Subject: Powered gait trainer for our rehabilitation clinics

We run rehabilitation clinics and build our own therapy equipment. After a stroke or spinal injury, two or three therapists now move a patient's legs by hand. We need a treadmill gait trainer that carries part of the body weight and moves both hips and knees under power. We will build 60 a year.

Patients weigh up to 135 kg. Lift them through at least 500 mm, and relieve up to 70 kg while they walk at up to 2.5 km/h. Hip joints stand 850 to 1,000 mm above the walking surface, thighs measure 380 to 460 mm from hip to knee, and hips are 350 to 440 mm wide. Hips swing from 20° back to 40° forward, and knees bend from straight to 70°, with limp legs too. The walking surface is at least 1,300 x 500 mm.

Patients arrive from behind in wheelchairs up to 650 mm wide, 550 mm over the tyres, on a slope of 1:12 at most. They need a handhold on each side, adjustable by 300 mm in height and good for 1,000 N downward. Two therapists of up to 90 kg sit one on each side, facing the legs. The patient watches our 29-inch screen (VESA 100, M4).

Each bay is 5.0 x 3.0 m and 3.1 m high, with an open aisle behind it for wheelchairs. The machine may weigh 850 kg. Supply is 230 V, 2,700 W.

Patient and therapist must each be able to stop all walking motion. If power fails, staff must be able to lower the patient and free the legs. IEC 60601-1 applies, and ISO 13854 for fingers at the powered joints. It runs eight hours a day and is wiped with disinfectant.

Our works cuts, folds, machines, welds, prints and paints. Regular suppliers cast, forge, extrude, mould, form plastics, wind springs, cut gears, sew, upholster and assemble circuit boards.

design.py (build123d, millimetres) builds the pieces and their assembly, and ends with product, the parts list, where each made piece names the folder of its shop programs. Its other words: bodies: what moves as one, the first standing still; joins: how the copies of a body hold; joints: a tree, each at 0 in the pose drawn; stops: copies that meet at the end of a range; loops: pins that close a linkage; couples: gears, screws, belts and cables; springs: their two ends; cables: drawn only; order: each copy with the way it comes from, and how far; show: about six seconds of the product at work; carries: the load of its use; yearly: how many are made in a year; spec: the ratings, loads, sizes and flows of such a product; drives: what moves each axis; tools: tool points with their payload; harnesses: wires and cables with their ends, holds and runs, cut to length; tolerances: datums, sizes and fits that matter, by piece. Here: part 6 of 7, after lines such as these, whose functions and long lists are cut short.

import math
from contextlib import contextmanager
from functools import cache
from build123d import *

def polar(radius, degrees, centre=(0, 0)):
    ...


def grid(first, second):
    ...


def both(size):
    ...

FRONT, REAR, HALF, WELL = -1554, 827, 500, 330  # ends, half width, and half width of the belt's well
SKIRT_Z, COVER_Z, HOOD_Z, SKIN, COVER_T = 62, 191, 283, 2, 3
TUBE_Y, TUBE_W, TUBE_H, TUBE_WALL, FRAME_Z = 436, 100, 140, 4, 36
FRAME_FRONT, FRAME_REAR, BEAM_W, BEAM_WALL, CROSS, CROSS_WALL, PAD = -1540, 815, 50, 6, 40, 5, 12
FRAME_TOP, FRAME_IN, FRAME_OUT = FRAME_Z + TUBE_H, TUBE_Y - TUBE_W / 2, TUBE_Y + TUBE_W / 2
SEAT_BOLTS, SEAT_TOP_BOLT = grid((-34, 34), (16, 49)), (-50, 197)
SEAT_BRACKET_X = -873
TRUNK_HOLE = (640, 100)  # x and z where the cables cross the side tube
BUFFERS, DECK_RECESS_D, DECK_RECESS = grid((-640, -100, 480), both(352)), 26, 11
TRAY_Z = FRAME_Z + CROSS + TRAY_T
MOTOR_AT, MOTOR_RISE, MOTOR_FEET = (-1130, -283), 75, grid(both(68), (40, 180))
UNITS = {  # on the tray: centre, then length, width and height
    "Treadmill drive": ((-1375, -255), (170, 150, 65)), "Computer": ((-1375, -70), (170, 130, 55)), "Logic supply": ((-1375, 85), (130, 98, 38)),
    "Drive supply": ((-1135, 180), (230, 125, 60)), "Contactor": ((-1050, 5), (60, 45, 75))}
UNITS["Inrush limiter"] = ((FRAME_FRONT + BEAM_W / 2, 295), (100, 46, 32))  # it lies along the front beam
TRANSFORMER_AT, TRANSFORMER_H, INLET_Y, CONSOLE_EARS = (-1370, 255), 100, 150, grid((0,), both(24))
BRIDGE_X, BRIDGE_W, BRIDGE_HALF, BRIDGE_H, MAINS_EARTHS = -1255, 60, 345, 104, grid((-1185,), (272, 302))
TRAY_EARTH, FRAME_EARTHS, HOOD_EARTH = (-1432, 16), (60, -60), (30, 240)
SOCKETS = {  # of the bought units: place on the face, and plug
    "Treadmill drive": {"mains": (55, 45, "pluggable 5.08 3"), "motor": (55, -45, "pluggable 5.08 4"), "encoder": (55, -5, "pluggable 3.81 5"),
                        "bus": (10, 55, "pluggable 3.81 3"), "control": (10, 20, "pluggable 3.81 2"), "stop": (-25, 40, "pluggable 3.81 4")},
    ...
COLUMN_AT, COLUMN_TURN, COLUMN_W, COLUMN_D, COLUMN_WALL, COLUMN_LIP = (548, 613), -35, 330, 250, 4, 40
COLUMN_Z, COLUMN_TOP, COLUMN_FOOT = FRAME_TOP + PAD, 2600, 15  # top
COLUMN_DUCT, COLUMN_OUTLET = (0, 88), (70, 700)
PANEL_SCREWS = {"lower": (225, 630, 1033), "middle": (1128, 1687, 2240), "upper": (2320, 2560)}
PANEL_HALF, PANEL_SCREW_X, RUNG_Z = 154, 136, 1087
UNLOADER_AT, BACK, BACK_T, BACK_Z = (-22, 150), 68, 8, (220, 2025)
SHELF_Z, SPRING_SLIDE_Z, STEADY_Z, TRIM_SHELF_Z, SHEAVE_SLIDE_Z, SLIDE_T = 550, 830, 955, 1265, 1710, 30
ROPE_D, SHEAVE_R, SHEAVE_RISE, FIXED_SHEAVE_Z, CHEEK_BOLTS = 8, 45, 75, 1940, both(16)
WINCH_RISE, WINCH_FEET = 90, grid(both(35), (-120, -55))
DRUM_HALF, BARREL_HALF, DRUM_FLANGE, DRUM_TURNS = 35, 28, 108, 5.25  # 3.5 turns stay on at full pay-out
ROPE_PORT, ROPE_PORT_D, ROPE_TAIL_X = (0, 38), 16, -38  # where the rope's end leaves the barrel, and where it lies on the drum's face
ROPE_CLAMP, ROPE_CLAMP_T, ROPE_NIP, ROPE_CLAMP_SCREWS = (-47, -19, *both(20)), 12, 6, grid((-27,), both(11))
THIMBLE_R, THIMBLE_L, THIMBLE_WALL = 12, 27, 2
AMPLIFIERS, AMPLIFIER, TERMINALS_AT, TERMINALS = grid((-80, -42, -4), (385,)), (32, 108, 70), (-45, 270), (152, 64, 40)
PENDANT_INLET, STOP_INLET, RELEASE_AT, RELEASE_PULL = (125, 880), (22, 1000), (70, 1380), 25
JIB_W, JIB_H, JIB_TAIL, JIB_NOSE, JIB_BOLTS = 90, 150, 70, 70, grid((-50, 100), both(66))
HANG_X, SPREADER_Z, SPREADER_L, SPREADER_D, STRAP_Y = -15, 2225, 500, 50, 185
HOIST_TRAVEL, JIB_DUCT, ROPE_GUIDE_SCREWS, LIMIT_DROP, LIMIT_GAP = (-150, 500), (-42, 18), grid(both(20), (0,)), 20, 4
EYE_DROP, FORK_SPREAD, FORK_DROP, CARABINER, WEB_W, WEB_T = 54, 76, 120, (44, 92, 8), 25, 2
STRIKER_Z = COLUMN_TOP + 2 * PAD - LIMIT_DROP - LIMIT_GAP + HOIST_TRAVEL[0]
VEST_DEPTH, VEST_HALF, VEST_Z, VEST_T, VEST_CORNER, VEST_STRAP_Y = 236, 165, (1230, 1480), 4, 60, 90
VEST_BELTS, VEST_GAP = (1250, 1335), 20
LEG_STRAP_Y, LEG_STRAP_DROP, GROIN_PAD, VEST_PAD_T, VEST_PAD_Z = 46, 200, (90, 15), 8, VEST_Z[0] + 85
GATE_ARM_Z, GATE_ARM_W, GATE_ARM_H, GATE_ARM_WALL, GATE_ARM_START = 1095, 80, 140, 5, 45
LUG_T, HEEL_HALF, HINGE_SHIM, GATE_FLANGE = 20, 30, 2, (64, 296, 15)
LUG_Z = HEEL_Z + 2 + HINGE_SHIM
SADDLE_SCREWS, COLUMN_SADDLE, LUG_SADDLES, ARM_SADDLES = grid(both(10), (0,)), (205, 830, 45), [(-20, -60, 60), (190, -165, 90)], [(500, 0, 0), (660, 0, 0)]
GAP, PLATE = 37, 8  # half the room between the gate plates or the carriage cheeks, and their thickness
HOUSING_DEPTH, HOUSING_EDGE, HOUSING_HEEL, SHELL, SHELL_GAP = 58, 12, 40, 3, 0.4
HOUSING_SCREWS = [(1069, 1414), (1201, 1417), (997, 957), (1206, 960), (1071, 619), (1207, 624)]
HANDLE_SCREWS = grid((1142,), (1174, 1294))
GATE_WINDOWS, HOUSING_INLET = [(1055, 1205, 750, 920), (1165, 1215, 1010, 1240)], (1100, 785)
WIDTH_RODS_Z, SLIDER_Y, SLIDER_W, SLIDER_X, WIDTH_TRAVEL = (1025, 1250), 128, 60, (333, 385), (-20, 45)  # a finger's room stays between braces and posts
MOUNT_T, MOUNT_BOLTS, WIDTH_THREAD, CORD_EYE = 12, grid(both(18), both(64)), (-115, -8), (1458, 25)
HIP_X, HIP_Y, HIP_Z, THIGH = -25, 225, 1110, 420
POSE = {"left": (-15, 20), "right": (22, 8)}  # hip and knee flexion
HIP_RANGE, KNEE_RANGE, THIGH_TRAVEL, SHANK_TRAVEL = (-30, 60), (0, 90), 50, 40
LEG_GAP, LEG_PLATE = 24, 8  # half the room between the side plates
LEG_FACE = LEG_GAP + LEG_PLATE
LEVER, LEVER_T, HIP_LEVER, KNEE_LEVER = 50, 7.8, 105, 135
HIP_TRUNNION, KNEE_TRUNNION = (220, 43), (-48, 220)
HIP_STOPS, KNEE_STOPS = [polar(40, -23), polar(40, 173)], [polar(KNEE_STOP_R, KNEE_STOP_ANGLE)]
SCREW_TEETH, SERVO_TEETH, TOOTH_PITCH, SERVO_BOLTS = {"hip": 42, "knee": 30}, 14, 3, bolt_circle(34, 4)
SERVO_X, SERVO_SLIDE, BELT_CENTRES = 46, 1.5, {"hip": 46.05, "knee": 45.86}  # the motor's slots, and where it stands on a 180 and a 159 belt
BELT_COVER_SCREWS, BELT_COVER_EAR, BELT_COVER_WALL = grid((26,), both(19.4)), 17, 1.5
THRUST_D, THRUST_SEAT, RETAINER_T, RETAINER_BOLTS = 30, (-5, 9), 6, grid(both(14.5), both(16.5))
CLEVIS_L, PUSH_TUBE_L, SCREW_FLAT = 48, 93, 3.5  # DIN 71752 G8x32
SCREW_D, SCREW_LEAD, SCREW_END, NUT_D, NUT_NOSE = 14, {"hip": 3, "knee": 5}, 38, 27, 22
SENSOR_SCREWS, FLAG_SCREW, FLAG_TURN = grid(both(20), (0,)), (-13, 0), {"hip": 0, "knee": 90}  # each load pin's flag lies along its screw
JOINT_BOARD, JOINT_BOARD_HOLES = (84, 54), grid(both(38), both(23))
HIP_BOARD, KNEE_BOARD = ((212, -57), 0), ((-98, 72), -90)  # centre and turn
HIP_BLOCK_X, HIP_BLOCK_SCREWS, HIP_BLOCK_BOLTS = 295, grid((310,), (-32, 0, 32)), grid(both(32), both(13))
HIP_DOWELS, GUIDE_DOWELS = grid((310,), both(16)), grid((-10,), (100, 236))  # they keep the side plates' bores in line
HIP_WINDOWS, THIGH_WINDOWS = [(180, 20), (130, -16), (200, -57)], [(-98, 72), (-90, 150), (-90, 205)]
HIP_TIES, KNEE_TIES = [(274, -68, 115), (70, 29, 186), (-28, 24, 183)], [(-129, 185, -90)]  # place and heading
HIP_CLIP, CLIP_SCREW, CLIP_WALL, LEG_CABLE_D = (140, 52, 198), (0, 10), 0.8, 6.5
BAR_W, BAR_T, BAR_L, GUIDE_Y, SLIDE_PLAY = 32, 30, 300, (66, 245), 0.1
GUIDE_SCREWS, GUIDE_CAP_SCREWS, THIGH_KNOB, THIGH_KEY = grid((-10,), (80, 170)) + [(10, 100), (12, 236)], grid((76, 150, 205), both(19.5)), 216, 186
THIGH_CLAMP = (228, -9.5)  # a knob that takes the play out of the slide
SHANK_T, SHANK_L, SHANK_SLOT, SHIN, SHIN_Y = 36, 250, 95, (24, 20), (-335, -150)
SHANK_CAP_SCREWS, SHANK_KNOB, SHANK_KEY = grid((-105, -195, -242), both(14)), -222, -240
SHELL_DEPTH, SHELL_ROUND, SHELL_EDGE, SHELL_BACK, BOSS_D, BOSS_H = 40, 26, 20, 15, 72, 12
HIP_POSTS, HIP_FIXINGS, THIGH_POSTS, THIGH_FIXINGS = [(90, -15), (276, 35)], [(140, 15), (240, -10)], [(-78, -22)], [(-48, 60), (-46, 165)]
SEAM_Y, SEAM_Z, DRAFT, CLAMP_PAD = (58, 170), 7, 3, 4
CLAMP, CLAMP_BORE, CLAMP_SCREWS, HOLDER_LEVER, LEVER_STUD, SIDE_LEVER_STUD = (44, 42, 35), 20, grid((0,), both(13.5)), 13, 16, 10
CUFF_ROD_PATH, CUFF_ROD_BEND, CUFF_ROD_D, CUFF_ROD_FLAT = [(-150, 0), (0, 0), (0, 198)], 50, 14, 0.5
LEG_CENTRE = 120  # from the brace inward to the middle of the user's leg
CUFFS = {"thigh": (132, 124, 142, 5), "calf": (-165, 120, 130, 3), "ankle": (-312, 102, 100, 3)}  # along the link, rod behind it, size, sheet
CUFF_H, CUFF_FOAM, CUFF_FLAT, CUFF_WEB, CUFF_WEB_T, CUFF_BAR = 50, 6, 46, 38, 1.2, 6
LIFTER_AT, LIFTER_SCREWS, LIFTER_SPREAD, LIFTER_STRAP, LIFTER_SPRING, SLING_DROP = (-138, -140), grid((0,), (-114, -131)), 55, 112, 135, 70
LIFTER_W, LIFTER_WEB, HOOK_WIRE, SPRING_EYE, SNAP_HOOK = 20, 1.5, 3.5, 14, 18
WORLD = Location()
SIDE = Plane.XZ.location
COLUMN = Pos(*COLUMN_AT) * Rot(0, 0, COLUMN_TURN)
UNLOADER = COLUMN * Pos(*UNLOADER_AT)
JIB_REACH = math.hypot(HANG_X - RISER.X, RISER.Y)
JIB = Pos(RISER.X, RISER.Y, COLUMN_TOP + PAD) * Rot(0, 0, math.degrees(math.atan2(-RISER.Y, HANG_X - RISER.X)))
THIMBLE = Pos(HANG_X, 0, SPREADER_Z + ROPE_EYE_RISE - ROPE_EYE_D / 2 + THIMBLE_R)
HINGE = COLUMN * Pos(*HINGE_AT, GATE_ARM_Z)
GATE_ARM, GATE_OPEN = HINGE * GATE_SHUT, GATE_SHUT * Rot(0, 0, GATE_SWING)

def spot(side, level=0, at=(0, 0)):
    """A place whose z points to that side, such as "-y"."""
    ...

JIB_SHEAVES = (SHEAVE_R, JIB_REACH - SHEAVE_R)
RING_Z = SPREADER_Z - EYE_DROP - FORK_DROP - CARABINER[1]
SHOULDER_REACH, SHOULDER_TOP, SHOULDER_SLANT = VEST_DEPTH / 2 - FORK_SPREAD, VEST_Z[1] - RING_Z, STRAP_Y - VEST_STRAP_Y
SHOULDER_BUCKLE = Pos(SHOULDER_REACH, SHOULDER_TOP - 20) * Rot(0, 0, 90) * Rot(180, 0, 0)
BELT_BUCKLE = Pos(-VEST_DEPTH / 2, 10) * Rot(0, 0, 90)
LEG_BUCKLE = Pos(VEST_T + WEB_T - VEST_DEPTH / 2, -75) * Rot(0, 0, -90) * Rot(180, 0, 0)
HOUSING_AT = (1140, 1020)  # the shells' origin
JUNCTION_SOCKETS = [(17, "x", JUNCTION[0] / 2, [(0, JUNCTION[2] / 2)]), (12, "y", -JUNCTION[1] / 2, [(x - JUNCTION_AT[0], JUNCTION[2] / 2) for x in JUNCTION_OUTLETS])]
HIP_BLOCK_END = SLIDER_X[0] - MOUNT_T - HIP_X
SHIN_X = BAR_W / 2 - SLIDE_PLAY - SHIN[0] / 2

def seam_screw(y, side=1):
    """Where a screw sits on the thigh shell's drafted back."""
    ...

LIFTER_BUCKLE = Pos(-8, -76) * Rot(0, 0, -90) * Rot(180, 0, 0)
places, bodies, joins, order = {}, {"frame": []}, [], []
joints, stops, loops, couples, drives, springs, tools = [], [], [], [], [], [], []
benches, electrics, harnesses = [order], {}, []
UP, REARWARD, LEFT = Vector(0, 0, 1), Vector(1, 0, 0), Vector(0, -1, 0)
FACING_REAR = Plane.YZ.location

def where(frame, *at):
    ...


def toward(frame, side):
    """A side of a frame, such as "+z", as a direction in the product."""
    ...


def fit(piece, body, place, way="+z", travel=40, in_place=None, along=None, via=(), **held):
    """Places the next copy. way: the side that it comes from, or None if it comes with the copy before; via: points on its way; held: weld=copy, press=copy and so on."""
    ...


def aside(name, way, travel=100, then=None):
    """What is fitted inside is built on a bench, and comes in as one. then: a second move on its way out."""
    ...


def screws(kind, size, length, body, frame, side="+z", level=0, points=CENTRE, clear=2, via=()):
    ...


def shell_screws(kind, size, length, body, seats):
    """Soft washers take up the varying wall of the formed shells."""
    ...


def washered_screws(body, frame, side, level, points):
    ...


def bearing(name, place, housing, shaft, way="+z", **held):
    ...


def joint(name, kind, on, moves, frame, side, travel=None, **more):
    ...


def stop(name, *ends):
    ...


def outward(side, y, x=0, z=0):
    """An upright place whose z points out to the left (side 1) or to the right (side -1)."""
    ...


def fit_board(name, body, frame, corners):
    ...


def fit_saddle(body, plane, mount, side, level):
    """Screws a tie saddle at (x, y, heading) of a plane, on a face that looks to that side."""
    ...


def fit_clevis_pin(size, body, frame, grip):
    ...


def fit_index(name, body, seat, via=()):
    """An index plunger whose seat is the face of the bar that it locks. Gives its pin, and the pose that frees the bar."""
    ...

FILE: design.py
def fit_drive(name, carrier, moved, frame, trunnion, pin, motor_side):
    """The ball-screw drive of a hip or knee, from its trunnions to the lever's pin."""
    along = Vector(*trunnion) - Vector(*pin)
    length, along = along.length, along.normalized()
    unit = frame * Plane(Vector(*trunnion), x_dir=along.cross(UP) * motor_side, z_dir=along).location
    which = name.split()[1]
    case, rod, screw, rotor, motor_axis = name + " drive", name + " rod", name + " screw", name + " rotor", unit * Pos(BELT_CENTRES[which], 0)
    with aside(case, toward(unit, "+z"), 40):
        housing = fit("Drive housing", case, unit)
        for side in ("+y", "-y"):
            fit("Trunnion bush", case, unit * spot(side) * Pos(0, 0, LEG_GAP - 1.1), press=housing)
        bearing("Screw bearing", unit * Pos(0, 0, THRUST_SEAT[0]), case, screw, press=housing)
        fit("Bearing retainer", case, unit * Pos(0, 0, THRUST_SEAT[1]))
        screws("Cap", 4, 12, case, unit, "+z", THRUST_SEAT[1] + RETAINER_T - 4, RETAINER_BOLTS)
        ball_screw = [fit(which.title() + " ball screw", screw, unit, "-z"), fit(which.title() + " ball nut", rod, unit * Pos(0, 0, CLEVIS_L + PUSH_TUBE_L - length), None)]
        fit("Push tube", rod, unit * Pos(0, 0, CLEVIS_L - length), "-z")
        fit("Clevis", rod, unit * Pos(0, 0, -length), "-z")
        motor = [fit("Leg motor", case, motor_axis * Pos(0, 0, 3), "-z"), fit("Leg motor rotor", rotor, motor_axis * Pos(0, 0, 3), None)]
        for at in SERVO_BOLTS:
            fit("Washer M4", case, motor_axis * Pos(*at, THRUST_SEAT[1]), travel=12)
        screws("Cap", 4, 12, case, motor_axis, "+z", THRUST_SEAT[1] + 0.8, SERVO_BOLTS)  # tightened once the belt is on, at 45 N in each span
        pulleys = [fit("Motor pulley", rotor, motor_axis), fit(which.title() + " screw pulley", screw, unit)]
        screws("Set", 3, 5, rotor, motor_axis, "+x", 7.5, [(0, 31)])
        fit("Lock nut M8", screw, unit * Pos(0, 0, 27.5))
        toothed = fit(which.title() + " toothed belt", case, unit * Pos(0, 0, 21.5), in_place="wound")
        if which == "knee":
            fit("Belt cover", case, unit)
            screws("Cap", 3, 12, case, unit, "+z", BELT_COVER_EAR, BELT_COVER_SCREWS)
    joint(case, "hinge", carrier, case, unit, "+y")
    joint(rod, "slide", case, rod, unit, "-z", (round(183 - length), round(262 - length)))
    joint(screw, "hinge", case, screw, unit, "+z")
    joint(rotor, "hinge", case, rotor, motor_axis, "+z")
    loops.append({"between": [rod, moved], "at": where(frame, *pin), "axis": [0, 1, 0]})
    couples.extend([{"follows": screw, "drive": rod, "ratio": 360 / SCREW_LEAD[which], "between": ball_screw, "unit": True},
                    {"follows": rotor, "drive": screw, "between": pulleys, "belt": toothed}])
    return motor


def fit_leg_joint(name, side, carrier, moved, frame, turn, between):
    """A hip or knee: link, drive, stops and board between two plates. between() fits what spaces the plates, and gives its screws."""
    plate, link_piece, lever, trunnion, posts, board, motor_side = (("Hip plate", "Thigh bar", HIP_LEVER, HIP_TRUNNION, HIP_STOPS, HIP_BOARD, 1) if name.endswith("hip")
                                                                    else ("Thigh plate", "Shank link", KNEE_LEVER, KNEE_TRUNNION, KNEE_STOPS, KNEE_BOARD, -1))
    out, inner = ("+z", "-z") if side > 0 else ("-z", "+z")
    way, pin = LEFT * side, polar(LEVER, lever + turn)

    def side_plate(face, sign):
        copy = fit(plate, carrier, frame * Pos(0, 0, LEG_GAP if sign > 0 else -LEG_FACE))
        return copy, bearing("Joint bearing", frame * spot(face, sign * (LEG_GAP - 1.5)), carrier, moved, "-z", press=copy)[1]

    def trunnion_pin(piece, face, sign):
        seat = frame * Pos(*trunnion) * Rot(0, 0, FLAG_TURN[name.split()[1]]) * spot(face, sign * LEG_FACE)
        copy = fit(piece, carrier, seat)
        screws("Button", 3, 8, carrier, seat, "+z", 2, [FLAG_SCREW])
        return copy

    _, ring = side_plate(inner, -side)
    trunnion_pin("Trunnion pin", inner, -side)
    for at in posts:
        fit("Stop post", carrier, frame * Pos(*at), way)
        fit("Stop buffer", carrier, frame * Pos(*at, 0.5 - LEG_GAP), way)
    size, pattern = between()
    washered_screws(carrier, frame, inner, -side * LEG_FACE, posts)
    screws("Button", size, 16, carrier, frame, inner, -side * LEG_FACE, pattern)
    kit = electrics[name] = {"board": fit_board("Joint board", carrier, frame * Pos(*board[0]) * Rot(0, 0, board[1]) * spot(out, -side * LEG_GAP), JOINT_BOARD_HOLES)}
    kit["mounts"] = [fit_saddle(carrier, frame, mount, out, -side * LEG_GAP) for mount in (HIP_TIES if name.endswith("hip") else KNEE_TIES)]
    if name.endswith("hip"):  # a saddle would lift the cable into the ball nut's way
        seat = frame * Pos(*HIP_CLIP[:2]) * Rot(0, 0, HIP_CLIP[2] + 180 * (out == "-z")) * spot(out, -side * LEG_GAP)
        kit["clip"] = fit("Cable clip", carrier, seat)
        screws("Button", 4, 8, carrier, seat, "+z", 2, [CLIP_SCREW])
    with aside(name + " link", way):
        bar = fit(link_piece, moved, frame * Rot(0, 0, turn))
        shaft = fit("Joint shaft", moved, frame * spot(out), press=[bar, ring])
        fit("Sensor magnet", moved, frame * spot(out, side * (LEG_FACE - 4.5)), glue=shaft)
        fit("Lever bush", moved, frame * Pos(*pin, -3.75), press=bar)
        motor = kit["motor"] = fit_drive(name, carrier, moved, frame, trunnion, pin, motor_side)
        fit_clevis_pin(8, name + " rod", frame * Pos(*pin) * Rot(0, 0, lever + turn) * spot(inner), 16)
    with aside(name + " outer plate", way):
        kit["outer plate"], ring = side_plate(out, side)
        kit["load pin"] = trunnion_pin("Trunnion load pin", out, side)
    joins.append([ring, shaft, "press"])
    washered_screws(carrier, frame, out, side * LEG_FACE, posts)
    screws("Button", size, 16, carrier, frame, out, side * LEG_FACE, pattern)
    kit["potentiometer"] = fit("Joint potentiometer", carrier, frame * spot(out, side * LEG_FACE))
    screws("Button", 3, 8, carrier, frame, out, side * (LEG_FACE + 2), SENSOR_SCREWS)
    return motor


def leg_frames(name, side):
    """The frames of the hip housing, the thigh, the knee housing and the shank."""
    hip = Pos(HIP_X, -side * HIP_Y, HIP_Z) * SIDE
    thigh = hip * Rot(0, 0, -POSE[name][0])
    knee = thigh * Pos(0, -THIGH)
    return hip, thigh, knee, knee * Rot(0, 0, POSE[name][1])


def fit_leg(name, side):
    hip, _, knee, shank = leg_frames(name, side)
    slider, upper, lower, calf, shin = (f"{name} {link}" for link in ("slider", "thigh", "lower thigh", "shank", "shin"))
    mount = Pos(SLIDER_X[0] - MOUNT_T, -side * SLIDER_Y, HIP_Z) * FACING_REAR * Rot(0, 0, 90 + 90 * side)
    out = "+z" if side > 0 else "-z"

    def hip_block():
        with aside(name + " hip block", LEFT * side):
            block = fit("Hip block", slider, hip)
            for at in HIP_DOWELS:
                fit("Dowel 8x60", slider, hip * Pos(*at, -30), travel=60, press=block)
        return 6, HIP_BLOCK_SCREWS

    def thigh_guide():
        with aside(name + " thigh guide", LEFT * side):
            guide = fit("Thigh guide", lower, knee)
            for face, at in grid(("+z", "-z"), GUIDE_DOWELS):
                fit("Dowel 6x16", lower, knee * Pos(*at) * spot(face) * Pos(0, 0, LEG_FACE - 16), press=guide)
        return 5, GUIDE_SCREWS

    with aside(name + " leg", -REARWARD, 40):
        hip_motor = fit_leg_joint(name + " hip", side, slider, upper, hip, -POSE[name][0], hip_block)
        bar = f"Thigh bar-{len(places['Thigh bar'])}"
        fit("Hip mount", slider, mount)
        screws("Cap", 6, 20, slider, hip, "+x", HIP_BLOCK_END + MOUNT_T - 7, HIP_BLOCK_BOLTS)
        cap = knee * Pos(BAR_W / 2 + SLIDE_PLAY, 0) * FACING_REAR
        with aside(lower, toward(knee, "-y")):
            knee_motor = fit_leg_joint(name + " knee", side, lower, calf, knee, POSE[name][1], thigh_guide)
            fit("Thigh guide cap", lower, cap)
            screws("Button", 4, 16, lower, cap, "+z", 8, GUIDE_CAP_SCREWS)
        thigh_key, = screws("Button", 6, 12, lower, cap, "+z", 8, [(THIGH_KEY, 0)])
        fit("Length knob", lower, cap * Pos(*THIGH_CLAMP, -SLIDE_PLAY), travel=12)
        thigh_pin, thigh_free = fit_index(upper, lower, knee * spot(out, side * BAR_T / 2, (0, THIGH_KNOB)))
        cap = shank * Pos(BAR_W / 2, 0) * FACING_REAR
        shin_bar = fit("Shin bar", shin, shank * Pos(SHIN_X, 0), "-y")
        fit("Shank cap", calf, cap, travel=20)
        screws("Button", 4, 16, calf, cap, "+z", 8, SHANK_CAP_SCREWS)
        shank_key, = screws("Button", 6, 12, calf, shank, "-x", -BAR_W / 2, [(SHANK_KEY, 0)])
        fit("Index nut", calf, cap * Pos(SHANK_KNOB, 0, 8), travel=12)
        shank_pin, shank_free = fit_index(calf, calf, cap * Pos(SHANK_KNOB, 0, -SLIDE_PLAY))
    screws("Cap", 8, 20, slider, mount, "-z", 7, MOUNT_BOLTS)

    joint(name + " hip", "hinge", slider, upper, hip, "-z", [a - POSE[name][0] for a in HIP_RANGE])
    joint(name + " thigh length", "slide", upper, lower, knee * Pos(0, THIGH_KNOB), "-y", both(THIGH_TRAVEL), holds_by=[thigh_pin, bar], after=thigh_free)
    joint(name + " knee", "hinge", lower, calf, knee, "+z", [a - POSE[name][1] for a in KNEE_RANGE])
    joint(name + " shank length", "slide", calf, shin, shank * Pos(SHIN_X, SHANK_KNOB), "-y", both(SHANK_TRAVEL), holds_by=[shank_pin, shin_bar], after=shank_free)
    stop(name + " thigh length", *[(end, bar, thigh_key) for end in both(THIGH_TRAVEL)])
    stop(name + " shank length", *[(end, shin_bar, shank_key) for end in both(SHANK_TRAVEL)])
    # Ratings hold at the ends of the range, where the lever is shortest: 210:1 at the hip, 89:1 at the knee, 88% efficient. The board limits the hip's peak.
    drives.extend([{"joint": name + " hip", "by": hip_motor, "rated": 80, "peak": 110, "speed": 115, "brake": False},
                   {"joint": name + " knee", "by": knee_motor, "rated": 35, "peak": 100, "speed": 315, "brake": False}])
    tools.append({"on": shin_bar, "at": where(shank, SHIN_X, CUFFS["ankle"][0]), "payload_kg": 5.5})


def fit_cuff(which, body, frame, side, face):
    """A clamp on the link's outer face, a bent rod, and a second clamp that holds the cuff behind the leg."""
    y, behind, size, sheet = CUFFS[which]
    out = "+z" if side > 0 else "-z"
    root, holder = frame * spot(out, side * face, (0, y)), frame * spot("+x", behind - CLAMP_BORE, (y, -side * LEG_CENTRE))
    cuff = frame * spot("+y", y, (behind - CLAMP_BORE, -side * LEG_CENTRE))
    lever = CUFF_ROD_D / 2 + LEVER_STUD
    fit("Cuff clamp", body, root, travel=20)
    screws("Cap", 5, 16, body, root, "+z", 9, CLAMP_SCREWS)
    with aside(f"{body} {which} cuff", toward(frame, "+x"), 75):
        fit("Cuff rod", body, frame * Pos(behind, y, side * (face + CLAMP_BORE)) * Rot(-90 * side, 0, 0))
        fit("Cuff holder" if which == "thigh" else "Cuff clamp", body, holder, LEFT * -side)
        with aside(f"{body} {which} cuff shell", toward(cuff, "-x"), 10):
            shell = fit(which.title() + " cuff", body, cuff)
            for at in CLAMP_SCREWS:
                fit("Clinch nut M5", body, cuff * spot("-x", -sheet, at), travel=10, press=shell)
        screws("Cap", 5, 11 + sheet, body, holder, "+z", 9, CLAMP_SCREWS)
        fit(which.title() + " band", body, cuff * Pos(-sheet - size / 2, 0, -CUFF_H / 2), glue=shell)
        strap = fit(which.title() + " strap", body, cuff, in_place="threaded", tie=shell)
        fit(which.title() + " fastener", body, cuff, travel=40, sew=strap)
        on_top, at_back = spot("+y", lever, (HOLDER_LEVER, CLAMP_BORE)) * Rot(0, 0, 180), Pos(0, 0, CLAMP_BORE + lever) * Rot(0, 0, -90)
        fit("Cuff lever", body, holder * (on_top if which == "thigh" else at_back))
    fit("Side lever", body, root * Pos(0, 0, CLAMP_BORE + CUFF_ROD_D / 2 - CUFF_ROD_FLAT + SIDE_LEVER_STUD) * Rot(0, 0, 180), travel=14)


def dress_leg(name, side):
    """Shells, cuffs and foot lifter."""
    hip, _, knee, shank = leg_frames(name, side)
    out, inner = ("+z", "-z") if side > 0 else ("-z", "+z")
    calf, title = name + " shank", name.title()
    for part, body, frame, posts, fixings in (("hip", name + " slider", hip, HIP_POSTS, HIP_FIXINGS), ("thigh", name + " lower thigh", knee, THIGH_POSTS, THIGH_FIXINGS)):
        seams = SEAM_Y if part == "thigh" else ()
        with aside(f"{name} inner {part} shell", LEFT * -side, 50):
            shell = fit(f"{title} inner {part} shell", body, frame)
            if part == "hip":
                fit("Hip pad", body, frame * spot(inner, -side * SHELL_DEPTH, (5, -8)), glue=shell)
            for y in seams:
                fit("Seam block", body, frame * Pos(0, y), out)
                shell_screws("Tapping", 3.5, 13, body, [frame * seam_screw(y, -side)])
        shell_screws("Button", 4, 12, body, [frame * spot(inner, -side * (LEG_FACE + SHELL), at) for at in fixings])
        with aside(f"{name} outer {part} shell", LEFT * side, 85):
            shell = fit(f"{title} outer {part} shell", body, frame)
            for at in posts:
                fit("Shell post", body, frame * spot(out, -side * LEG_FACE, at), "-z", glue=shell)
        shell_screws("Tapping", 4.2, 16, body, [frame * spot(inner, -side * (LEG_FACE + SHELL), at) for at in posts])
        shell_screws("Tapping", 3.5, 13, body, [frame * seam_screw(y, side) for y in seams])
    fit_cuff("thigh", name + " lower thigh", knee, side, LEG_FACE)
    fit_cuff("calf", calf, shank, side, SHANK_T / 2)
    fit_cuff("ankle", name + " shin", shank * Pos(SHIN_X, 0), side, SHIN[1] / 2)
    hanger = shank * Pos(*LIFTER_AT, -side * LEG_CENTRE)
    with aside(name + " foot lifter", LEFT * side, 10):
        fit("Lifter arm", calf, shank * Pos(0, 0, SHANK_T / 2 if side > 0 else -SHANK_T / 2 - 8))
        bar = fit("Lifter bar", calf, shank * spot(inner, side * SHANK_T / 2, LIFTER_AT))
        screws("Cap", 8, 20, calf, shank, out, side * (SHANK_T / 2 + 8), [LIFTER_AT])
        hooks, foot = [], hanger * Pos(0, -LIFTER_STRAP - LIFTER_SPRING)
        for z in both(LIFTER_SPREAD):
            strap = fit("Lifter strap", calf, hanger * Pos(0, 0, z), in_place="tied", tie=bar)
            fit("Lifter buckle", calf, hanger * Pos(0, 0, z) * LIFTER_BUCKLE, along=strap, tie=strap)
            coil = fit("Lifter spring", calf, hanger * Pos(0, -LIFTER_STRAP, z), "+x", 20, tie=strap)
            hooks.append(fit("Snap hook", calf, foot * Pos(0, HOOK_WIRE, z), in_place="opened", linked=coil))
        fit("Foot sling", calf, foot * Pos(0, -SNAP_HOOK) * Rot(0, 90, 0), in_place="tied", tie=hooks)
    washered_screws(calf, shank, out, side * (SHANK_T / 2 + 8), LIFTER_SCREWS)  # their tips stay clear of the shin bar


def close_up():
    """The column's panels, and the rear housing's left shell with its handle."""
    for which, heights in PANEL_SCREWS.items():
        fit(which.title() + " panel", "frame", COLUMN * SIDE, travel=20)
        screws("Button", 4, 8, "frame", COLUMN, "-y", -1.5, grid(both(PANEL_SCREW_X), heights))
    fit("Column rung", "frame", COLUMN * SIDE, travel=20)
    screws("Button", 4, 12, "frame", COLUMN, "-y", -COLUMN_WALL, grid(both(PANEL_SCREW_X), (RUNG_Z,)))
    fit("Left housing shell", "gate", spot("-y", 0, HOUSING_AT), travel=70)
    shell_screws("Button", 6, 12, "gate", [spot("-y", -GAP - PLATE - SHELL, at) for at in HOUSING_SCREWS])
    for at in HANDLE_SCREWS:
        fit("Handle spacer", "gate", spot("-y", -GAP - PLATE, at), travel=20)
    fit("Pull handle", "gate", spot("-y", -HOUSING_DEPTH - 1, HANDLE_SCREWS[0]) * Pos(0, 60), travel=20)
    screws("Cap", 6, 30, "gate", WORLD, "-y", -HOUSING_DEPTH - 9, HANDLE_SCREWS)


def fit_buckle(piece, tab, seat, host, strap, way="+y"):
    """A buckle, captive in the loop of a tab that is sewn to its host, with the strap threaded through it."""
    fit(tab, "harness", seat, way, 20, sew=host)
    fit(piece, "harness", seat, along=strap, tie=strap)

def fit_harness():
    bar = Pos(HANG_X, 0, SPREADER_Z)
    with aside("harness", UP, 150, then=-400 * REARWARD):
        tube = fit("Spreader bar", "harness", bar * spot("+y", 6 - SPREADER_L / 2))
        bail = fit("Rope eye", "harness", bar * FACING_REAR * Rot(0, 0, 180), "-y", weld=tube)
        fit("Rope thimble", "harness", THIMBLE * SIDE, in_place="opened", linked=bail)
        eyes = [fit("Spreader eye", "harness", bar * Pos(0, y) * FACING_REAR, "-y", weld=tube) for y in both(STRAP_Y)]
        shoulders = []
        for eye, y in zip(eyes, both(STRAP_Y)):
            fit("Spreader plug", "harness", bar * outward(-1 if y > 0 else 1, SPREADER_L / 2 - 6), press=tube)
            apex = bar * Pos(0, y, -EYE_DROP)
            fork = fit("Fork strap", "harness", apex * SIDE, in_place="threaded", tie=eye)
            fit("Fork tie", "harness", apex * SIDE, travel=30, sew=fork)
            for x in both(FORK_SPREAD):
                ring = fit("Carabiner", "harness", apex * Pos(x, 0, -FORK_DROP) * FACING_REAR, "-y", 20, tie=fork)
                place = Pos(HANG_X + x, y, RING_Z) * Rot(0, 0, 180 * (x < 0)) * SIDE
                strap = fit("Shoulder strap A" if x * y > 0 else "Shoulder strap B", "harness", place, in_place="threaded", tie=ring)
                shoulders.append((place * Pos(0, 0, math.copysign(SHOULDER_SLANT, x * y)) * SHOULDER_BUCKLE, strap))
        vest = fit("Vest", "harness", Pos(HANG_X, 0, VEST_Z[0]), "-z")
        fit("Vest flap", "harness", Pos(HANG_X + VEST_T - VEST_DEPTH / 2, 0) * FACING_REAR, sew=vest)
        fit("Vest padding", "harness", Pos(HANG_X, 0, VEST_PAD_Z), "-z", 260, glue=vest)
        for seat, strap in shoulders:
            fit_buckle("Buckle", "Buckle tab", seat, vest, strap)
        for y in both(LEG_STRAP_Y):
            place = Pos(HANG_X, y, VEST_Z[0]) * SIDE
            strap = fit("Leg strap", "harness", place, "-y", 90, sew=vest)
            fit("Groin pad", "harness", place, "+y", 20, glue=strap)
            fit_buckle("Belt buckle", "Leg tab", place * LEG_BUCKLE, vest, strap, "-y")
        for z in VEST_BELTS:
            place = Pos(HANG_X, 0, z + WEB_W)
            strap = fit("Vest belt", "harness", place, in_place="wound", sew=vest)
            fit("Belt buckle", "harness", place * BELT_BUCKLE, along=strap)
        for side in both(1):
            seat = Pos(HANG_X + 13, side * (VEST_HALF + WEB_T), VEST_BELTS[0] + WEB_W) * Rot(90 - 90 * side, 0, 0)
            fit_buckle("Buckle", "Buckle tab", seat, "Vest belt-1", fit("Side strap", "harness", seat, "+y", sew="Vest belt-1"))
    striker = Pos(HANG_X, 0, STRIKER_Z - 2)
    fit("Limit disc", "harness", striker, rests=fit("Rope ferrule", "harness", striker * Pos(0, 0, -18), "-z"))
    joint("hoist", "cord", "frame", "harness", Pos(HANG_X, 0, COLUMN_TOP + 2 * PAD), "-z", HOIST_TRAVEL)
    tools.append({"on": tube, "at": where(bar), "payload_kg": 150})


def rope():
    """From the drum over the fixed sheave, under the moving one, and along the jib down to the spreader."""
    moving, jib, r = SHEAVE_SLIDE_Z + SLIDE_T + SHEAVE_RISE, JIB * Pos(0, 0, PAD + JIB_H / 2), SHEAVE_R
    way = [("frame", UNLOADER, 3 * r, FIXED_SHEAVE_Z, "+z"), ("frame", UNLOADER, 2 * r, FIXED_SHEAVE_Z + r, "-x"),
           ("frame", UNLOADER, r, FIXED_SHEAVE_Z, "-z"), ("sheave slide", UNLOADER, r, moving, "-z"), ("sheave slide", UNLOADER, 0, moving - r, "-x"),
           ("sheave slide", UNLOADER, -r, moving, "+z"),
           ("frame", jib, 0, 0, "+z"), ("frame", jib, r, r, "+x"), ("frame", jib, JIB_REACH - r, r, "+x"), ("frame", jib, JIB_REACH, 0, "-z"),
           ("frame", jib, JIB_REACH, -JIB_H / 2, "-z"), ("harness", WORLD, HANG_X, STRIKER_Z - 20, "-z")]
    wrap, throat = THIMBLE_R + THIMBLE_WALL + ROPE_D / 2, THIMBLE_L + 3 * ROPE_D
    way += [("harness", THIMBLE, -ROPE_D / 2, throat, "-z"), ("harness", THIMBLE, -wrap, 0, "-z"), ("harness", THIMBLE, 0, -wrap, "+x"), ("harness", THIMBLE, wrap, 0, "+z"),
            ("harness", THIMBLE, ROPE_D / 2, throat, "+z"), ("harness", WORLD, HANG_X + ROPE_D, STRIKER_Z - 4, "+z")]
    drum, face, quarters = UNLOADER * Pos(2 * r, 0, COLUMN_Z + COLUMN_FOOT + WINCH_RISE), place_of("Winch drum-1"), round(4 * DRUM_TURNS)
    tail = [(face * Pos(ROPE_TAIL_X, y, DRUM_HALF + ROPE_NIP / 2), "+y") for y in (-32, 20)]
    tail += [(face * Pos(ROPE_TAIL_X / 2, ROPE_PORT[1], DRUM_HALF + 1.5 * ROPE_D), "+x"), (face * Pos(*ROPE_PORT, BARREL_HALF + 2), "-z")]
    turns = [(drum * Pos(0, BARREL_HALF - ROPE_D / 2 - ROPE_D * k / 4) * Rot(0, 90 * (quarters - k), 0) * Pos(r, 0), "+z") for k in (0.2, *range(1, quarters + 1))]
    return [["frame", where(at), toward(at, side)] for at, side in tail + turns] + [[body, where(frame, x, 0, z), toward(frame, side)] for body, frame, x, z, side in way]


# ---------------------------------------------------------------- wiring
DOWN = [0, 0, -1]
LIVE, NEUTRAL, EARTH = (f"2.5 mm2 {colour} 600 V" for colour in ("brown", "blue", "green-yellow"))
LEG_AMPS, LEG_PHASE_AMPS, COLUMN_AMPS = 5.2, 7.5, {"preload": 2.1, "trim": 8.4, "winch": 5.2}  # at the motors' rated power and torque
BRACE_CABLE = "6x0.25 screened twisted robot cable grey"  # CAN is a twisted 120 ohm pair; its screen ends on the logic ground's pin
PHASES = [("U", "red"), ("V", "white"), ("W", "black")]
ENCODER = [("ENC_A", "green", 0.01), ("ENC_B", "yellow", 0.01), ("ENC_I", "grey", 0.01), ("+5V", "brown", 0.05), ("GND", "blue", 0.05)]
RS422_ENCODER = [("ENC_A+", "green", 0.02), ("ENC_A-", "yellow", 0.02), ("ENC_B+", "grey", 0.02), ("ENC_B-", "pink", 0.02), ("ENC_I+", "red", 0.02), ("ENC_I-", "white", 0.02),
                 *ENCODER[3:]]


def hybrid(amps, mm2, bus=""):
    return [("48V", f"red {mm2} mm2", amps), ("24V", "orange", 0.2), (bus + "CANH", "yellow", 0.05), ("GND", f"black {mm2} mm2", amps), ("GND", "blue", 0.2),
            (bus + "CANL", "green", 0.05)]


def place_of(copy):
    piece, count = copy.rsplit("-", 1)
    return places[piece][int(count) - 1]


def socket(copy, name, **more):
    unit, frame = copy.rsplit("-", 1)[0], place_of(copy)
    x, y, plug = SOCKETS[unit][name]
    face = UNITS[unit][1][2] if unit in UNITS else {"Amplifier": AMPLIFIER, "Terminal block": TERMINALS}[unit][2]
    return {"on": copy, "by": plug, "at": where(frame, x, y, face), "out": toward(frame, "+z"), "row": toward(frame, "+x"), **more}


def lead(copy, at, side, by="lead", **more):
    """Where a unit's own wires leave it, in the piece's coordinates."""
    return {"on": copy, "by": by, "at": where(place_of(copy), *at), "out": toward(place_of(copy), side), **more}


def tie_on(mount, bundle):
    return {"tie": mount, "at": where(place_of(mount), 0, 0, 4.7 + bundle / 2), "along": toward(place_of(mount), "+x")}


def tie(host, frame, at, normal, along, bundle):
    """Sticks a mount on a copy, and ties a bundle of that diameter to it; for cables that lie still."""
    body = next(name for name, members in bodies.items() if host in members)
    place = Plane(where(frame, *at), x_dir=toward(frame, along), z_dir=toward(frame, normal)).location
    return tie_on(fit("Tie mount", body, place, travel=10, glue=host), bundle)


def cores(nets):
    return [[net, str(pin), str(pin), colour, amps] for pin, (net, colour, amps) in enumerate(nets, 1)]


def cable(kind, d, start, end, listed):
    return {"kind": kind, "d": d, "from": start, "to": end, "cores": [[net, str(a), str(b), *rest] for net, a, b, *rest in listed]}


def loom(name, after, ends, holds, runs, wires=(), cables=()):
    """Each run is (from, to, points between, and its cover if it has one); its free length stands in FREE_LENGTHS."""
    laid = []
    for (start, end, *points), length in zip(runs, FREE_LENGTHS.get(name, [0] * len(runs))):
        cover = {"cover": points.pop()} if points and isinstance(points[-1], str) else {}
        laid.append({"via": [start, length, *map(list, points), end], **cover})
    harnesses.append({"name": name, "after": after, "ends": ends, "holds": holds, "runs": laid, "wires": list(wires), "cables": list(cables)})
    return harnesses[-1]


def bridge_ties(side, spots, bundle):
    return {f"t{k}": tie("Cable bridge-1", WORLD, (BRIDGE_X + side * 17, y, TRAY_Z + BRIDGE_H), "+z", "+y", bundle) for k, y in enumerate(spots, 1)}


def wire_base():
    def earth_screw(at, z, out):
        return {"on": screws("Cap", 5, 8, "frame", WORLD, "+z", z + 1, [at])[0], "by": "ring M5", "at": [*at, z], "out": out}
    ends = {"inlet": lead("Mains inlet-1", (40, 0, 30), "+x", "spade 6.3", row=[0, 1, 0], pitch=10),
            **{f"earth {k}": earth_screw(at, TRAY_Z, [1, 0, 0]) for k, at in enumerate(MAINS_EARTHS, 1)},
            "primary": lead("Transformer-1", (-30, -50, TRANSFORMER_H), "+z"), "secondary": lead("Transformer-1", (40, 40, TRANSFORMER_H), "+z"),
            "logic": socket("Logic supply-1", "mains"), "in": socket("Contactor-1", "in", keyed="coding pins"), "first": socket("Contactor-1", "out", keyed="coding pins"),
            "second": socket("Contactor-2", "in", keyed="coding pins"), "out": socket("Contactor-2", "out", keyed="coding pins"), "supply": socket("Drive supply-1", "mains"),
            "drive": socket("Treadmill drive-1", "mains"), **{"limiter " + name: socket("Inrush limiter-1", name, keyed="coding pins") for name in ("in", "out")}}
    holds = bridge_ties(-1, (-120, 40, 190), 10)
    loom("Mains", holds["t3"]["tie"], ends, {**holds, "y": {"at": [-1400, INLET_Y, 215], "along": [1, 0, 0]}},
         [("inlet", "y"), ("earth 1", "t3", (-1150, 265, 150), (-1235, 245, 215)), ("earth 2", "t3", (-1150, 295, 155), (-1240, 260, 222)),
          ("limiter in", "y"), ("y", "t3"), ("secondary", "t3"), ("t3", "t2"), ("logic", "t2"), ("supply", "t2", (-1230, 130, 235), "ties"),
          ("t2", "t1"),
          ("in", "t2", (-1170, -25, 235)), ("out", "t2", (-1170, 5, 235), "ties"), ("drive", "t1"), ("first", "second"), ("limiter out", "primary")],
         [["L", "inlet.1", "limiter in.1", LIVE, 12], ["N", "inlet.2", "limiter in.2", NEUTRAL, 12], ["PE", "inlet.3", "earth 1.1", EARTH],
          ["L0", "limiter out.1", "primary.1", LIVE, 12], ["N0", "limiter out.3", "primary.2", NEUTRAL, 12],
          ["L1", "secondary.1", "in.1", LIVE, 11], ["N1", "secondary.2", "in.2", NEUTRAL, 11], ["L1", "secondary.3", "logic.1", LIVE, 0.7],
          ["N1", "secondary.4", "logic.2", NEUTRAL, 0.7], ["L2", "first.1", "second.1", LIVE, 11], ["N2", "first.3", "second.2", NEUTRAL, 11],
          ["L3", "out.1", "supply.1", LIVE, 7], ["N3", "out.3", "supply.2", NEUTRAL, 7], ["L3", "out.2", "drive.1", LIVE, 4], ["N3", "out.4", "drive.2", NEUTRAL, 4],
          ["PE", "earth 1.1", "supply.3", EARTH], ["PE", "earth 2.1", "logic.3", EARTH], ["PE", "earth 2.1", "drive.3", EARTH]])

    tray = earth_screw(TRAY_EARTH, TRAY_Z, [-1, 0, 0])
    first, second = (earth_screw((FRAME_FRONT + BEAM_W / 2, y), FRAME_TOP, [1, 0, 0]) for y in FRAME_EARTHS)
    hood = {"on": "Earth stud-1", "by": "ring M5", "at": [FRONT + SKIN, *HOOD_EARTH], "out": [0, -1, 0], "row": [1, 0, 0]}
    loom("Frame earth", second["on"], {"tray": tray, "frame": first}, {}, [("tray", "frame", (-1475, 16, 120), (-1465, 30, 185))],
         [["PE", "tray.1", "frame.1", EARTH]])
    loom("Hood earth", second["on"], {"frame": second, "hood": hood}, {}, [("frame", "hood", (-1465, -90, 205), (-1490, -170, 235), (-1525, -90, 245))],
         [["PE", "frame.1", "hood.1", EARTH]])

    for name, kind, d, y, nets in (("motor", "4x1 screened cable", 8, 155, [(*p, 4) for p in PHASES] + [("PE", "green-yellow", 0)]),
                                   ("encoder", "5x0.14 screened cable", 5, 180, ENCODER)):
        loom("Treadmill " + name, holds["t3"]["tie"], {"drive": socket("Treadmill drive-1", name), "motor": lead("Treadmill motor-1", (-25, y, MOTOR_RISE + 58), "-x")}, {},
             [("drive", "motor", (BRIDGE_X, 1.6 * y - 465, 245))], cables=[cable(kind, d, "drive", "motor", cores(nets))])

    loom("Console", holds["t3"]["tie"], {"socket": lead("Console socket-1", (14, 0, 16), "+x", "RJ45", row=[0, 1, 0]), "pc": socket("Computer-1", "console")}, {},
         [("socket", "pc", (-1400, -10, 235))], cables=[{"kind": "Cat6 patch cable", "d": 4, "from": "socket", "to": "pc", "amps": 0.1}])
    holds = bridge_ties(1, (-280, -90, 55, 190, 300), 11)
    holds |= {side: tie(f"Pedestal-{k}", WORLD, (SEAT_BRACKET_X + SEAT_TOP_BOLT[0], y, 220), normal, "+x", 4.5) for side, k, y,
              normal in (("l", 2, -FRAME_IN, "+y"), ("r", 4, FRAME_IN, "-y"))}
    holds["d0"] = tie("Tray-1", WORLD, (-1060, 340, TRAY_Z), "+z", "+x", 14)
    holds |= {f"d{k}": tie(f"Deck bracket-{k + 3}", WORLD, (x, FRAME_IN - 6, 104), "-y", "+x", 14) for k, (x, _) in enumerate(BUFFERS[::2], 1)}
    for y, side in ((FRAME_IN, "-y"), (FRAME_OUT, "+y")):
        fit("Grommet", "frame", spot(side, y, TRUNK_HOLE), travel=12, snap="Side tube-2")
    duct = where(COLUMN, *COLUMN_DUCT, COLUMN_Z + COLUMN_FOOT)
    holds |= {"y": {"at": duct, "along": [0, 0, 1]}, "k": tie("Drive supply-1", WORLD, (-1060, 175, TRAY_Z + UNITS["Drive supply"][1][2]), "+z", "+y", 6)}
    ends = {"24": socket("Logic supply-1", "out"), "48": socket("Drive supply-1", "out"), "pc": socket("Computer-1", "supply", keyed="coding pins"),
            "bus": socket("Computer-1", "bus"), "io": socket("Computer-1", "stop", keyed="coding pins"),
            "drive": socket("Treadmill drive-1", "bus"), "logic": socket("Treadmill drive-1", "control", keyed="coding pins"),
            "safe stop": socket("Treadmill drive-1", "stop", keyed="coding pins"),
            **{f"{name} {k}": socket(f"Contactor-{k}", name, keyed="coding pins") for name, k in grid(("coil", "mirror"), (1, 2))},
            "left": lead("Stop contacts-1", (-17, 0, -6), "-x"), "right": lead("Stop contacts-2", (-17, 0, -6), "-x"),
            **{f"J{k}": {"board": "Stop board-1", "ref": f"J{k}"} for k in range(1, 8)}}

    def pair(start, first, end, second, nets, amps):
        kind = ("2x0.5 flex cable", 4.5) if amps > 1 else ("2x0.34 flex cable", 3.5)
        return cable(*kind, start, end, [(net, first + k, second + k, ("red", "black")[k], amps) for k, net in enumerate(nets.split())])

    def chain(start, end, nets, amps=0.05):
        return cable("4x0.25 cable", 4.5, start, end, cores(zip(nets.split(), ("brown", "white", "green", "yellow"), [amps] * 4)))
    return loom("Control", holds["k"]["tie"], ends, holds,
                [("left", "l", (-800, -400, 200)), ("l", "t1", (-1150, -375, 215)), ("t1", "t2"), ("drive", "t2", (-1290, -160, 222)), ("bus", "t2", (-1285, -125, 228)),
                 ("io", "t3", (-1275, -30, 228), "ties"),
                 ("pc", "t3", (-1275, 5, 228)), ("t2", "t3"), ("24", "t3", (-1280, 85, 228), "ties"), ("J1", "t3"), ("J2", "t2"), ("J3", "t4"), ("J4", "t3"), ("J6", "t3"),
                 *[(end, "k") for end in ("J5", "coil 1", "coil 2", "mirror 1", "mirror 2")], ("k", "t4", "ties"), ("logic", "t2", (-1295, -180, 228)),
                 ("t3", "t4"), ("t4", "t5"), ("t5", "r", (-1150, 375, 215)), ("r", "right", (-800, 400, 200)), ("t5", "d0", (-1190, 345, 170), "ties"), ("48", "d0"),
                 ("d0", "d1", (-900, 348, 95), "ties"), ("d1", "d2", "ties"), ("d2", "d3", "ties"),
                 ("d3", "y", (570, 335, 102), (625, 345, 100), *[(TRUNK_HOLE[0], y, TRUNK_HOLE[1]) for y in (FRAME_IN, FRAME_OUT)], (610, 640, 100), (*duct[:2], 160), "ties"),
                 ("y", "power"), ("y", "signals"), ("J7", "k"), ("safe stop", "t2", (-1310, -170, 235), "ties")],
                [["48V", "48.1", "power.1", "6 mm2 red flex", 30], ["GND", "48.2", "power.2", "6 mm2 black flex", 30]],
                [pair("24", 1, "pc", 1, "24V GND", 3), pair("24", 3, "J1", 1, "24V GND", 0.5), pair("24", 5, "signals", 5, "24V GND", 2), pair("24", 7, "logic", 1, "24V GND", 0.5),
                 pair("J5", 1, "coil 1", 1, "COIL_A GND", 0.2), pair("coil 1", 3, "safe stop", 1, "COIL_A GND", 0.05),
                 pair("J7", 1, "coil 2", 1, "COIL_B GND", 0.2), pair("coil 2", 3, "safe stop", 3, "COIL_B GND", 0.05),
                 pair("io", 5, "mirror 1", 1, "24V MIRROR1", 0.05), pair("io", 7, "mirror 2", 1, "24V MIRROR2", 0.05), chain("J6", "io", "+24V RUN SENSE_A SENSE_B", 0.4),
                 chain("J2", "left", "+24V A1 +24V B1"), chain("J3", "right", "A1 A2 B1 B2"), chain("J4", "signals", "A2 A3 B2 B3"),
                 cable("2x0.25 screened twisted cable", 4.5, "bus", "drive", [("CANH", 1, 1, "yellow", 0.05), ("CANL", 2, 2, "green", 0.05)]),
                 cable("2x0.25 screened twisted cable", 4.5, "bus", "signals", [("CANH", 4, 7, "yellow", 0.05), ("CANL", 5, 8, "green", 0.05)]),
                 cable("4x0.25 screened twisted cable", 5.5, "bus", "signals", [("LEFT_CANH", 7, 9, "yellow", 0.05), ("LEFT_CANL", 8, 10, "green", 0.05),
                                                                               ("RIGHT_CANH", 10, 11, "white", 0.05), ("RIGHT_CANL", 11, 12, "brown", 0.05)])])


def wire_column(control):
    def inside(*at):
        return where(UNLOADER, *at)

    block, wall = "Terminal block-1", COLUMN_WALL - COLUMN_W / 2 - UNLOADER_AT[0]
    control["ends"] |= {name: socket(block, name, after="@winch", fitted_in_place=True) for name in ("power", "signals")}
    amplifiers = {"preload": "Amplifier-1", "trim": "Amplifier-2", "winch": "Amplifier-3"}
    for name, amplifier in amplifiers.items():
        loom(name.title() + " supply", "@winch", {"block": socket(block, name, keyed="coded housings"), name: socket(amplifier, "supply")}, {}, [("block", name)],
             [[net, f"block.{pin}", f"{name}.{pin}", f"AWG{16 if load > 1 else 22} {colour.split()[0]} silicone", load] for pin,
              (net, colour, load) in enumerate(hybrid(COLUMN_AMPS[name], 1.5), 1)])
    riser = {f"t{k}": tie("Column far side-1", UNLOADER, (wall, -70, z), "+x", "+z", 8) for k, z in enumerate((600, 900, 1210), 1)}
    holds = {f"t{k}": tie("Column far side-1", UNLOADER, (wall, -110, z), "+x", "+z", 10) for k, z in enumerate((470, 800, 1150, 1500, 1810, 2100, 2400), 1)}
    signal = {f"t{k}": tie("Column far side-1", UNLOADER, (wall, -45, z), "+x", "+z", 5) for k, z in enumerate((620, 960, 1300), 1)}
    climb = [("t1", "t2"), ("t2", "t3")]
    for name, kind, end, ties, runs in (
            ("preload", "motor", lead("Preload motor-1", (18, -88, -35), "+x"), {}, [("amplifier", "motor", inside(-90, -85, 470))]),
            ("preload", "encoder", lead("Preload motor-1", (18, -70, -35), "+x"), {}, [("amplifier", "motor", inside(-70, -100, 460))]),
            ("trim", "motor", lead("Trim actuator-1", (0, -29, 85), "-y"), riser, [("amplifier", "t1", inside(-50, -90, 470)), *climb, ("t3", "motor", inside(-70, -115, 1330), inside(-15, -95, 1385))]),
            ("trim", "encoder", lead("Trim actuator-1", (0, -29, 125), "-y"), signal, [("amplifier", "t1"), *climb, ("t3", "motor", inside(-120, -55, 1400), inside(-50, -100, 1440))]),
            ("winch", "motor", lead("Winch motor-1", (-40, -88, WINCH_RISE + 190), "-x"), {}, [("amplifier", "motor")]),
            ("winch", "encoder", lead("Winch motor-1", (-40, -88, WINCH_RISE + 160), "-x"), {}, [("amplifier", "motor")])):
        power = [(*phase, math.ceil(COLUMN_AMPS[name])) for phase in PHASES] + [("BRAKE+", "pink", 0.5), ("BRAKE-", "violet", 0.5)] * (name == "winch")
        make, nets = ((f"{len(power)}x1 screened cable", 7), power) if kind == "motor" else (("8x0.14 screened twisted cable", 5), RS422_ENCODER)
        loom(f"{name.title()} {kind}", signal["t3"]["tie"], {"amplifier": socket(amplifiers[name], kind, keyed="coded housings"), "motor": end}, ties, runs,
             cables=[cable(*make, "amplifier", "motor", cores(nets))])

    def sensor(start, end, net, first):
        return cable("3x0.14 cable", 3.5, start, end, [(n, first + k, k + 1, colour, 0.05) for k, (n, colour) in enumerate((("24V", "brown"), ("GND", "blue"), (net, "black")))])
    floor, tip = PAD + TUBE_WALL, JIB_SHEAVES[1]
    holds["y"] = {"at": where(JIB, 480, 30, floor + 6), "along": toward(JIB, "+x")}
    ends = {**{name: socket(copy, "sensors", keyed="coded housings", fitted_in_place=True) for name, copy in amplifiers.items()},
            "block": socket(block, "cord", keyed="coding pins", fitted_in_place=True), "patient": socket(block, "patient", keyed="coding pins", fitted_in_place=True),
            "low": lead("Ultrasonic sensor-1", (0, 4.5, 48), "+y"), "high": lead("Ultrasonic sensor-2", (0, 0, 51), "+z"), "cord": lead("Pull-cord switch-1", (0, 0, 20), "+z"),
            "drum": lead("Winch motor-1", (-40, -88, WINCH_RISE + 220), "-x", "M8 3"), "limit": lead("Proximity switch-1", (0, 0, 41), "+z"),
            "pendant": lead("Pendant-1", (0, 3, 25), "-y", "M8 3"), "load": lead("Rope load pin-1", (-15, 0, GAP + PLATE + 9), "-x", "M8 3")}
    gland = COLUMN * spot("-x", -COLUMN_W / 2, STOP_INLET)
    holds["gland"] = {"by": fit("Cable gland", "frame", gland, travel=12), "at": where(gland, 0, 0, 6), "along": toward(gland, "+z")}
    loom("Column sensors", holds["gland"]["by"], ends, holds,
         [*[(name, "t1") for name in (*amplifiers, "block")], ("low", "t1"), ("drum", "t1"), *[(f"t{k}", f"t{k + 1}", "ties") for k in range(1, 7)],
          ("high", "t5", inside(-90, 0, 1900)),
          ("pendant", "t2", *[where(COLUMN, -COLUMN_W / 2 - out, *at) for out, at in ((30, (90, 330)), (35, PENDANT_INLET), (0, PENDANT_INLET), (-25, PENDANT_INLET))]),
          ("t7", "y", where(JIB, *JIB_DUCT, -60), where(JIB, *JIB_DUCT, floor), where(JIB, 0, 28, floor + 36), where(JIB, 120, 30, floor + 8)), ("y", "cord"),
          ("y", "limit", where(JIB, 560, 35, floor + 30), where(JIB, tip - 60, 32, floor + 20)),
          ("y", "load", where(JIB, 620, -10, floor + 10), *[where(JIB, tip - 110, y, PAD + JIB_H / 2) for y in (20, 50)]),
          ("patient", "t1"), ("t2", "gland"), ("gland", "stop", (100, 660, 900))],
         cables=[sensor("preload", "low", "SPRING", 1), sensor("trim", "high", "SHEAVE", 1), sensor("trim", "load", "FORCE", 4), sensor("winch", "drum", "DRUM", 4),
                 cable("3x0.25 flex cable", 5, "preload", "pendant", [("24V", 4, 1, "brown", 0.05), ("UP", 5, 2, "white", 0.05), ("DOWN", 6, 3, "black", 0.05)]),
                 cable("2x0.14 cable", 3.5, "winch", "limit", cores([("24V", "brown", 0.05), ("LIMIT", "blue", 0.05)])),
                 cable("4x0.14 cable", 3.5, "block", "cord", cores([("A2", "brown", 0.05), ("A_CORD", "white", 0.05), ("B2", "green", 0.05), ("B_CORD", "yellow", 0.05)])),
                 cable("4x0.25 flex cable grey", 4.5, "patient", "stop", cores([("A_CORD", "brown", 0.05), ("A3", "white", 0.05), ("B_CORD", "blue", 0.05), ("B3", "black", 0.05)]))])
    return harnesses[-1]


def junction_plugs(box, piece, sockets, length, by, amps, **more):
    """Screws plugs onto a junction box, and gives their ends."""
    _, axis, face, points = sockets
    plugs = []
    for at in points:
        place = place_of(box) * spot("+-"[face < 0] + axis, face, at)
        x, y, z = where(place, 0, 0, 12)
        plugs.append(fit(piece, "carriage", place, travel=12, via=[(x, 2 * y, z), (x, 2 * y, z + 300)]))
    return [{**lead(plug, (0, 0, length), "+z", by, amps=amps, mm2=1.5, **more), "on": box, "drawn": plug} for plug in plugs]


def wire_gate():
    block, u = "Terminal block-1", COLUMN_W / 2
    fit("Grommet", "frame", COLUMN * spot("+x", u, COLUMN_OUTLET), travel=12, snap="Column hinge side-1")
    fit("Shell grommet", "gate", spot("+y", HOUSING_DEPTH, HOUSING_INLET), travel=12, snap="Right housing shell-1")
    holds = {"y": {"at": where(UNLOADER, 22, -110, 340), "along": [0, 0, 1]},
             "root": tie_on(fit_saddle("frame", COLUMN * FACING_REAR, COLUMN_SADDLE, "+z", u), 15),
             "hinge": tie_on(fit_saddle("frame", HINGE, LUG_SADDLES[0], "-z", -LUG_Z - LUG_T), 15),
             "keeper": tie_on(fit_saddle("frame", HINGE, LUG_SADDLES[1], "-z", -LUG_Z - LUG_T), 3.5),
             **{name: tie_on(fit_saddle("gate arm", GATE_ARM, mount, "-z", -GATE_ARM_H / 2), 15) for name, mount in zip(("arm", "knuckle"), ARM_SADDLES)},
             "nose": tie_on(electrics["nose saddle"], 15), "cheek": tie_on(electrics["trunk saddle"], 15)}
    ends = {"gate": socket(block, "gate", fitted_in_place=True), "switch": lead("Latch switch-1", (0, 0, 41), "+z")}
    for name, box in (("right", "Junction box-1"), ("left", "Junction box-2")):
        ends |= {name: socket(block, name, keyed="coding pins", fitted_in_place=True),
                 name + " box": junction_plugs(box, "Trunk plug", JUNCTION_SOCKETS[0], 52, "M17 6", 14, keyed="coded inserts")[0]}
    x, z = HOUSING_INLET
    loom("Gate", ends["left box"]["drawn"], ends, holds,
         [("left", "y"), ("right", "y"), ("gate", "y"), ("y", "root", where(UNLOADER, 25, -115, 580), *[where(COLUMN, u + k, *COLUMN_OUTLET) for k in (-50, 0, 30)]),
          ("root", "hinge", where(HINGE, -20, -170, -150)), ("root", "keeper"), ("keeper", "switch"), ("hinge", "arm", where(HINGE, 60, 0, -175), where(HINGE, 200, -130, -235)), ("arm", "knuckle"),
          ("knuckle", "nose", (1060, 230, 900), (x, 130, z), (x, HOUSING_DEPTH, z), (x - 10, 0, z + 20)),
          ("nose", "cheek", (916, -5, 901), (807, -20, 827), (726, -20, 778), (645, -25, 773), (521, -40, 821), (470, -60, 920), "ties"),
          ("cheek", "left box", (564, -58, 1067), (690, -62, 1115), (712, -66, 1185)), ("cheek", "right box", (580, -45, 1067), (710, 20, 1111), (748, 55, 1180))],
         cables=[cable(BRACE_CABLE, 8, name, name + " box", cores(hybrid(2 * LEG_AMPS, 1.5, name.upper() + "_"))) for name in ("left", "right")]
         + [cable("2x0.14 cable", 3.5, "gate", "switch", cores([("24V", "brown", 0.05), ("GATE", "blue", 0.05)]))])


def wire_leg(name, side):
    hip, _, knee, _ = leg_frames(name, side)
    kits = {"hip": electrics[name + " hip"], "knee": electrics[name + " knee"]}
    for which, frame, window, pin_way, pot_way in (("hip", hip, HIP_WINDOWS[-1], [(212, -10)], [(30, 20), (110, 12), (160, -25)]),
                                                   ("knee", knee, THIGH_WINDOWS[0], [(-62, 130)], [(-25, 25), (-60, 42)])):
        kit, face = kits[which], side * (LEG_FACE + 2)
        plugs = {f"J{k}": {"board": kit["board"], "ref": f"J{k}"} for k in range(2, 6)}
        loom(f"{name.title()} {which} motor", f"@{name} {which} link", {"motor": lead(kit["motor"][0], (19, 0, -93), "+x"), "J2": plugs["J2"], "J3": plugs["J3"]}, {},
             [("motor", "J2"), ("motor", "J3")],
             [[net, f"motor.{k}", f"J2.{k}", f"AWG18 {colour} silicone", LEG_PHASE_AMPS] for k, (net, colour) in enumerate(PHASES, 1)],
             [cable("5x0.08 silicone robot cable", 2.8, "motor", "J3", [(net, k + 3, k, colour, amps) for k, (net, colour, amps) in enumerate(ENCODER, 1)])])
        for sensor, ref, at, way, points, nets in (("load pin", "J4", 8, "-y" if which == "hip" else "-x", pin_way, "+5V SIG- SIG+ GND"),
                                                   ("potentiometer", "J5", 14, "+y", pot_way, "+5V ANGLE GND")):
            out = toward(frame, way)
            end = {"on": kit[sensor], "by": "lead", "at": list(Vector(where(place_of(kit[sensor]), 0, 0, 2)) + Vector(out) * at), "out": out}
            run = Vector(*window) - Vector(*points[-1])
            taped = {"by": "tape", "on": kit["outer plate"], "at": where(frame, *points[-1], side * (LEG_FACE + 1.4)),
                     "along": toward(frame * Rot(0, 0, math.degrees(math.atan2(run.Y, run.X))), "+x")}
            loom(f"{name.title()} {which} {sensor}", kit["potentiometer"], {"sensor": end, ref: plugs[ref]}, {"tape": taped},
                 [("sensor", "tape", *[where(frame, *p, face) for p in points[:-1]]), ("tape", ref, where(frame, *window, side * LEG_GAP))],
                 cables=[cable(f"{len(nets.split())}x0.08 screened cable", 2.4, "sensor", ref, cores(zip(nets.split(), ("red", "white", "green", "black"), [0.02] * 4)))])

    def inner(frame, *at):
        return where(frame, *at, -side * 18)
    box, clip = f"Junction box-{1 + (side > 0)}", kits["hip"]["clip"]
    holds = {"cheek": tie_on(electrics["leg saddle", side], 12), "thigh": tie_on(kits["knee"]["mounts"][0], LEG_CABLE_D),
             **{hold: tie_on(mount, bundle) for hold, mount, bundle in zip(("rear", "middle", "front"), kits["hip"]["mounts"], (12, LEG_CABLE_D, LEG_CABLE_D))}}
    holds["clip"] = {"by": clip, "at": where(place_of(clip), 0, 0, LEG_CABLE_D / 2 + CLIP_WALL), "along": toward(place_of(clip), "+x")}
    ends = dict(zip(("hip plug", "knee plug"), junction_plugs(box, "Leg plug", JUNCTION_SOCKETS[1], 40, "M12 6", 6)))
    for which, frame, at, way, body in (("hip", hip, (*polar(24, HIP_TIES[0][2], HIP_TIES[0]), -side * 13), holds["rear"]["along"], "slider"),
                                        ("knee", knee, (-132, 125, 0), "-y", "lower thigh")):
        ends |= {which: {"board": kits[which]["board"], "ref": "J1", "fitted_in_place": True},
                 which + " strip": {"by": "strip", "at": where(frame, *at), "along": toward(frame, way), "body": f"{name} {body}"}}
    bus = name.upper() + "_"
    on_board = {"48V": "48V>48V_IN", "CANH": f"{bus}CANH>CANH", "CANL": f"{bus}CANL>CANL"}
    loom(name.title() + " leg", ends["knee plug"]["drawn"], ends, holds,
         [("hip plug", "cheek"), ("knee plug", "cheek"), ("cheek", "rear", (426, -side * 85, 880), (370, -side * 150, 848), (305, -side * 200, 890), "ties"),
          ("rear", "hip strip"),
          ("hip strip", "hip", where(hip, 258, -32, -side * 2), where(hip, 251, -42, side * 16)),
          ("rear", "clip", *[inner(hip, *p) for p in ((263, 0), (261, 57), (225, 73))]), ("clip", "middle"), ("middle", "front", inner(hip, 20, 26)),
          ("front", "thigh", inner(hip, -115, 5), inner(knee, -150, 340)), ("thigh", "knee strip"), ("knee strip", "knee")],
         [[on_board.get(net, net), f"{which} strip.{pin}", f"{which}.{pin}", f"{0.75 if amps > 1 else 0.25} mm2 {colour.split()[0]}", amps] for which in kits
          for pin, (net, colour, amps) in enumerate(hybrid(LEG_AMPS, 0.75), 1)],
         [cable(BRACE_CABLE, LEG_CABLE_D, which + " plug", which + " strip", cores(hybrid(LEG_AMPS, 0.75, bus))) for which in kits])
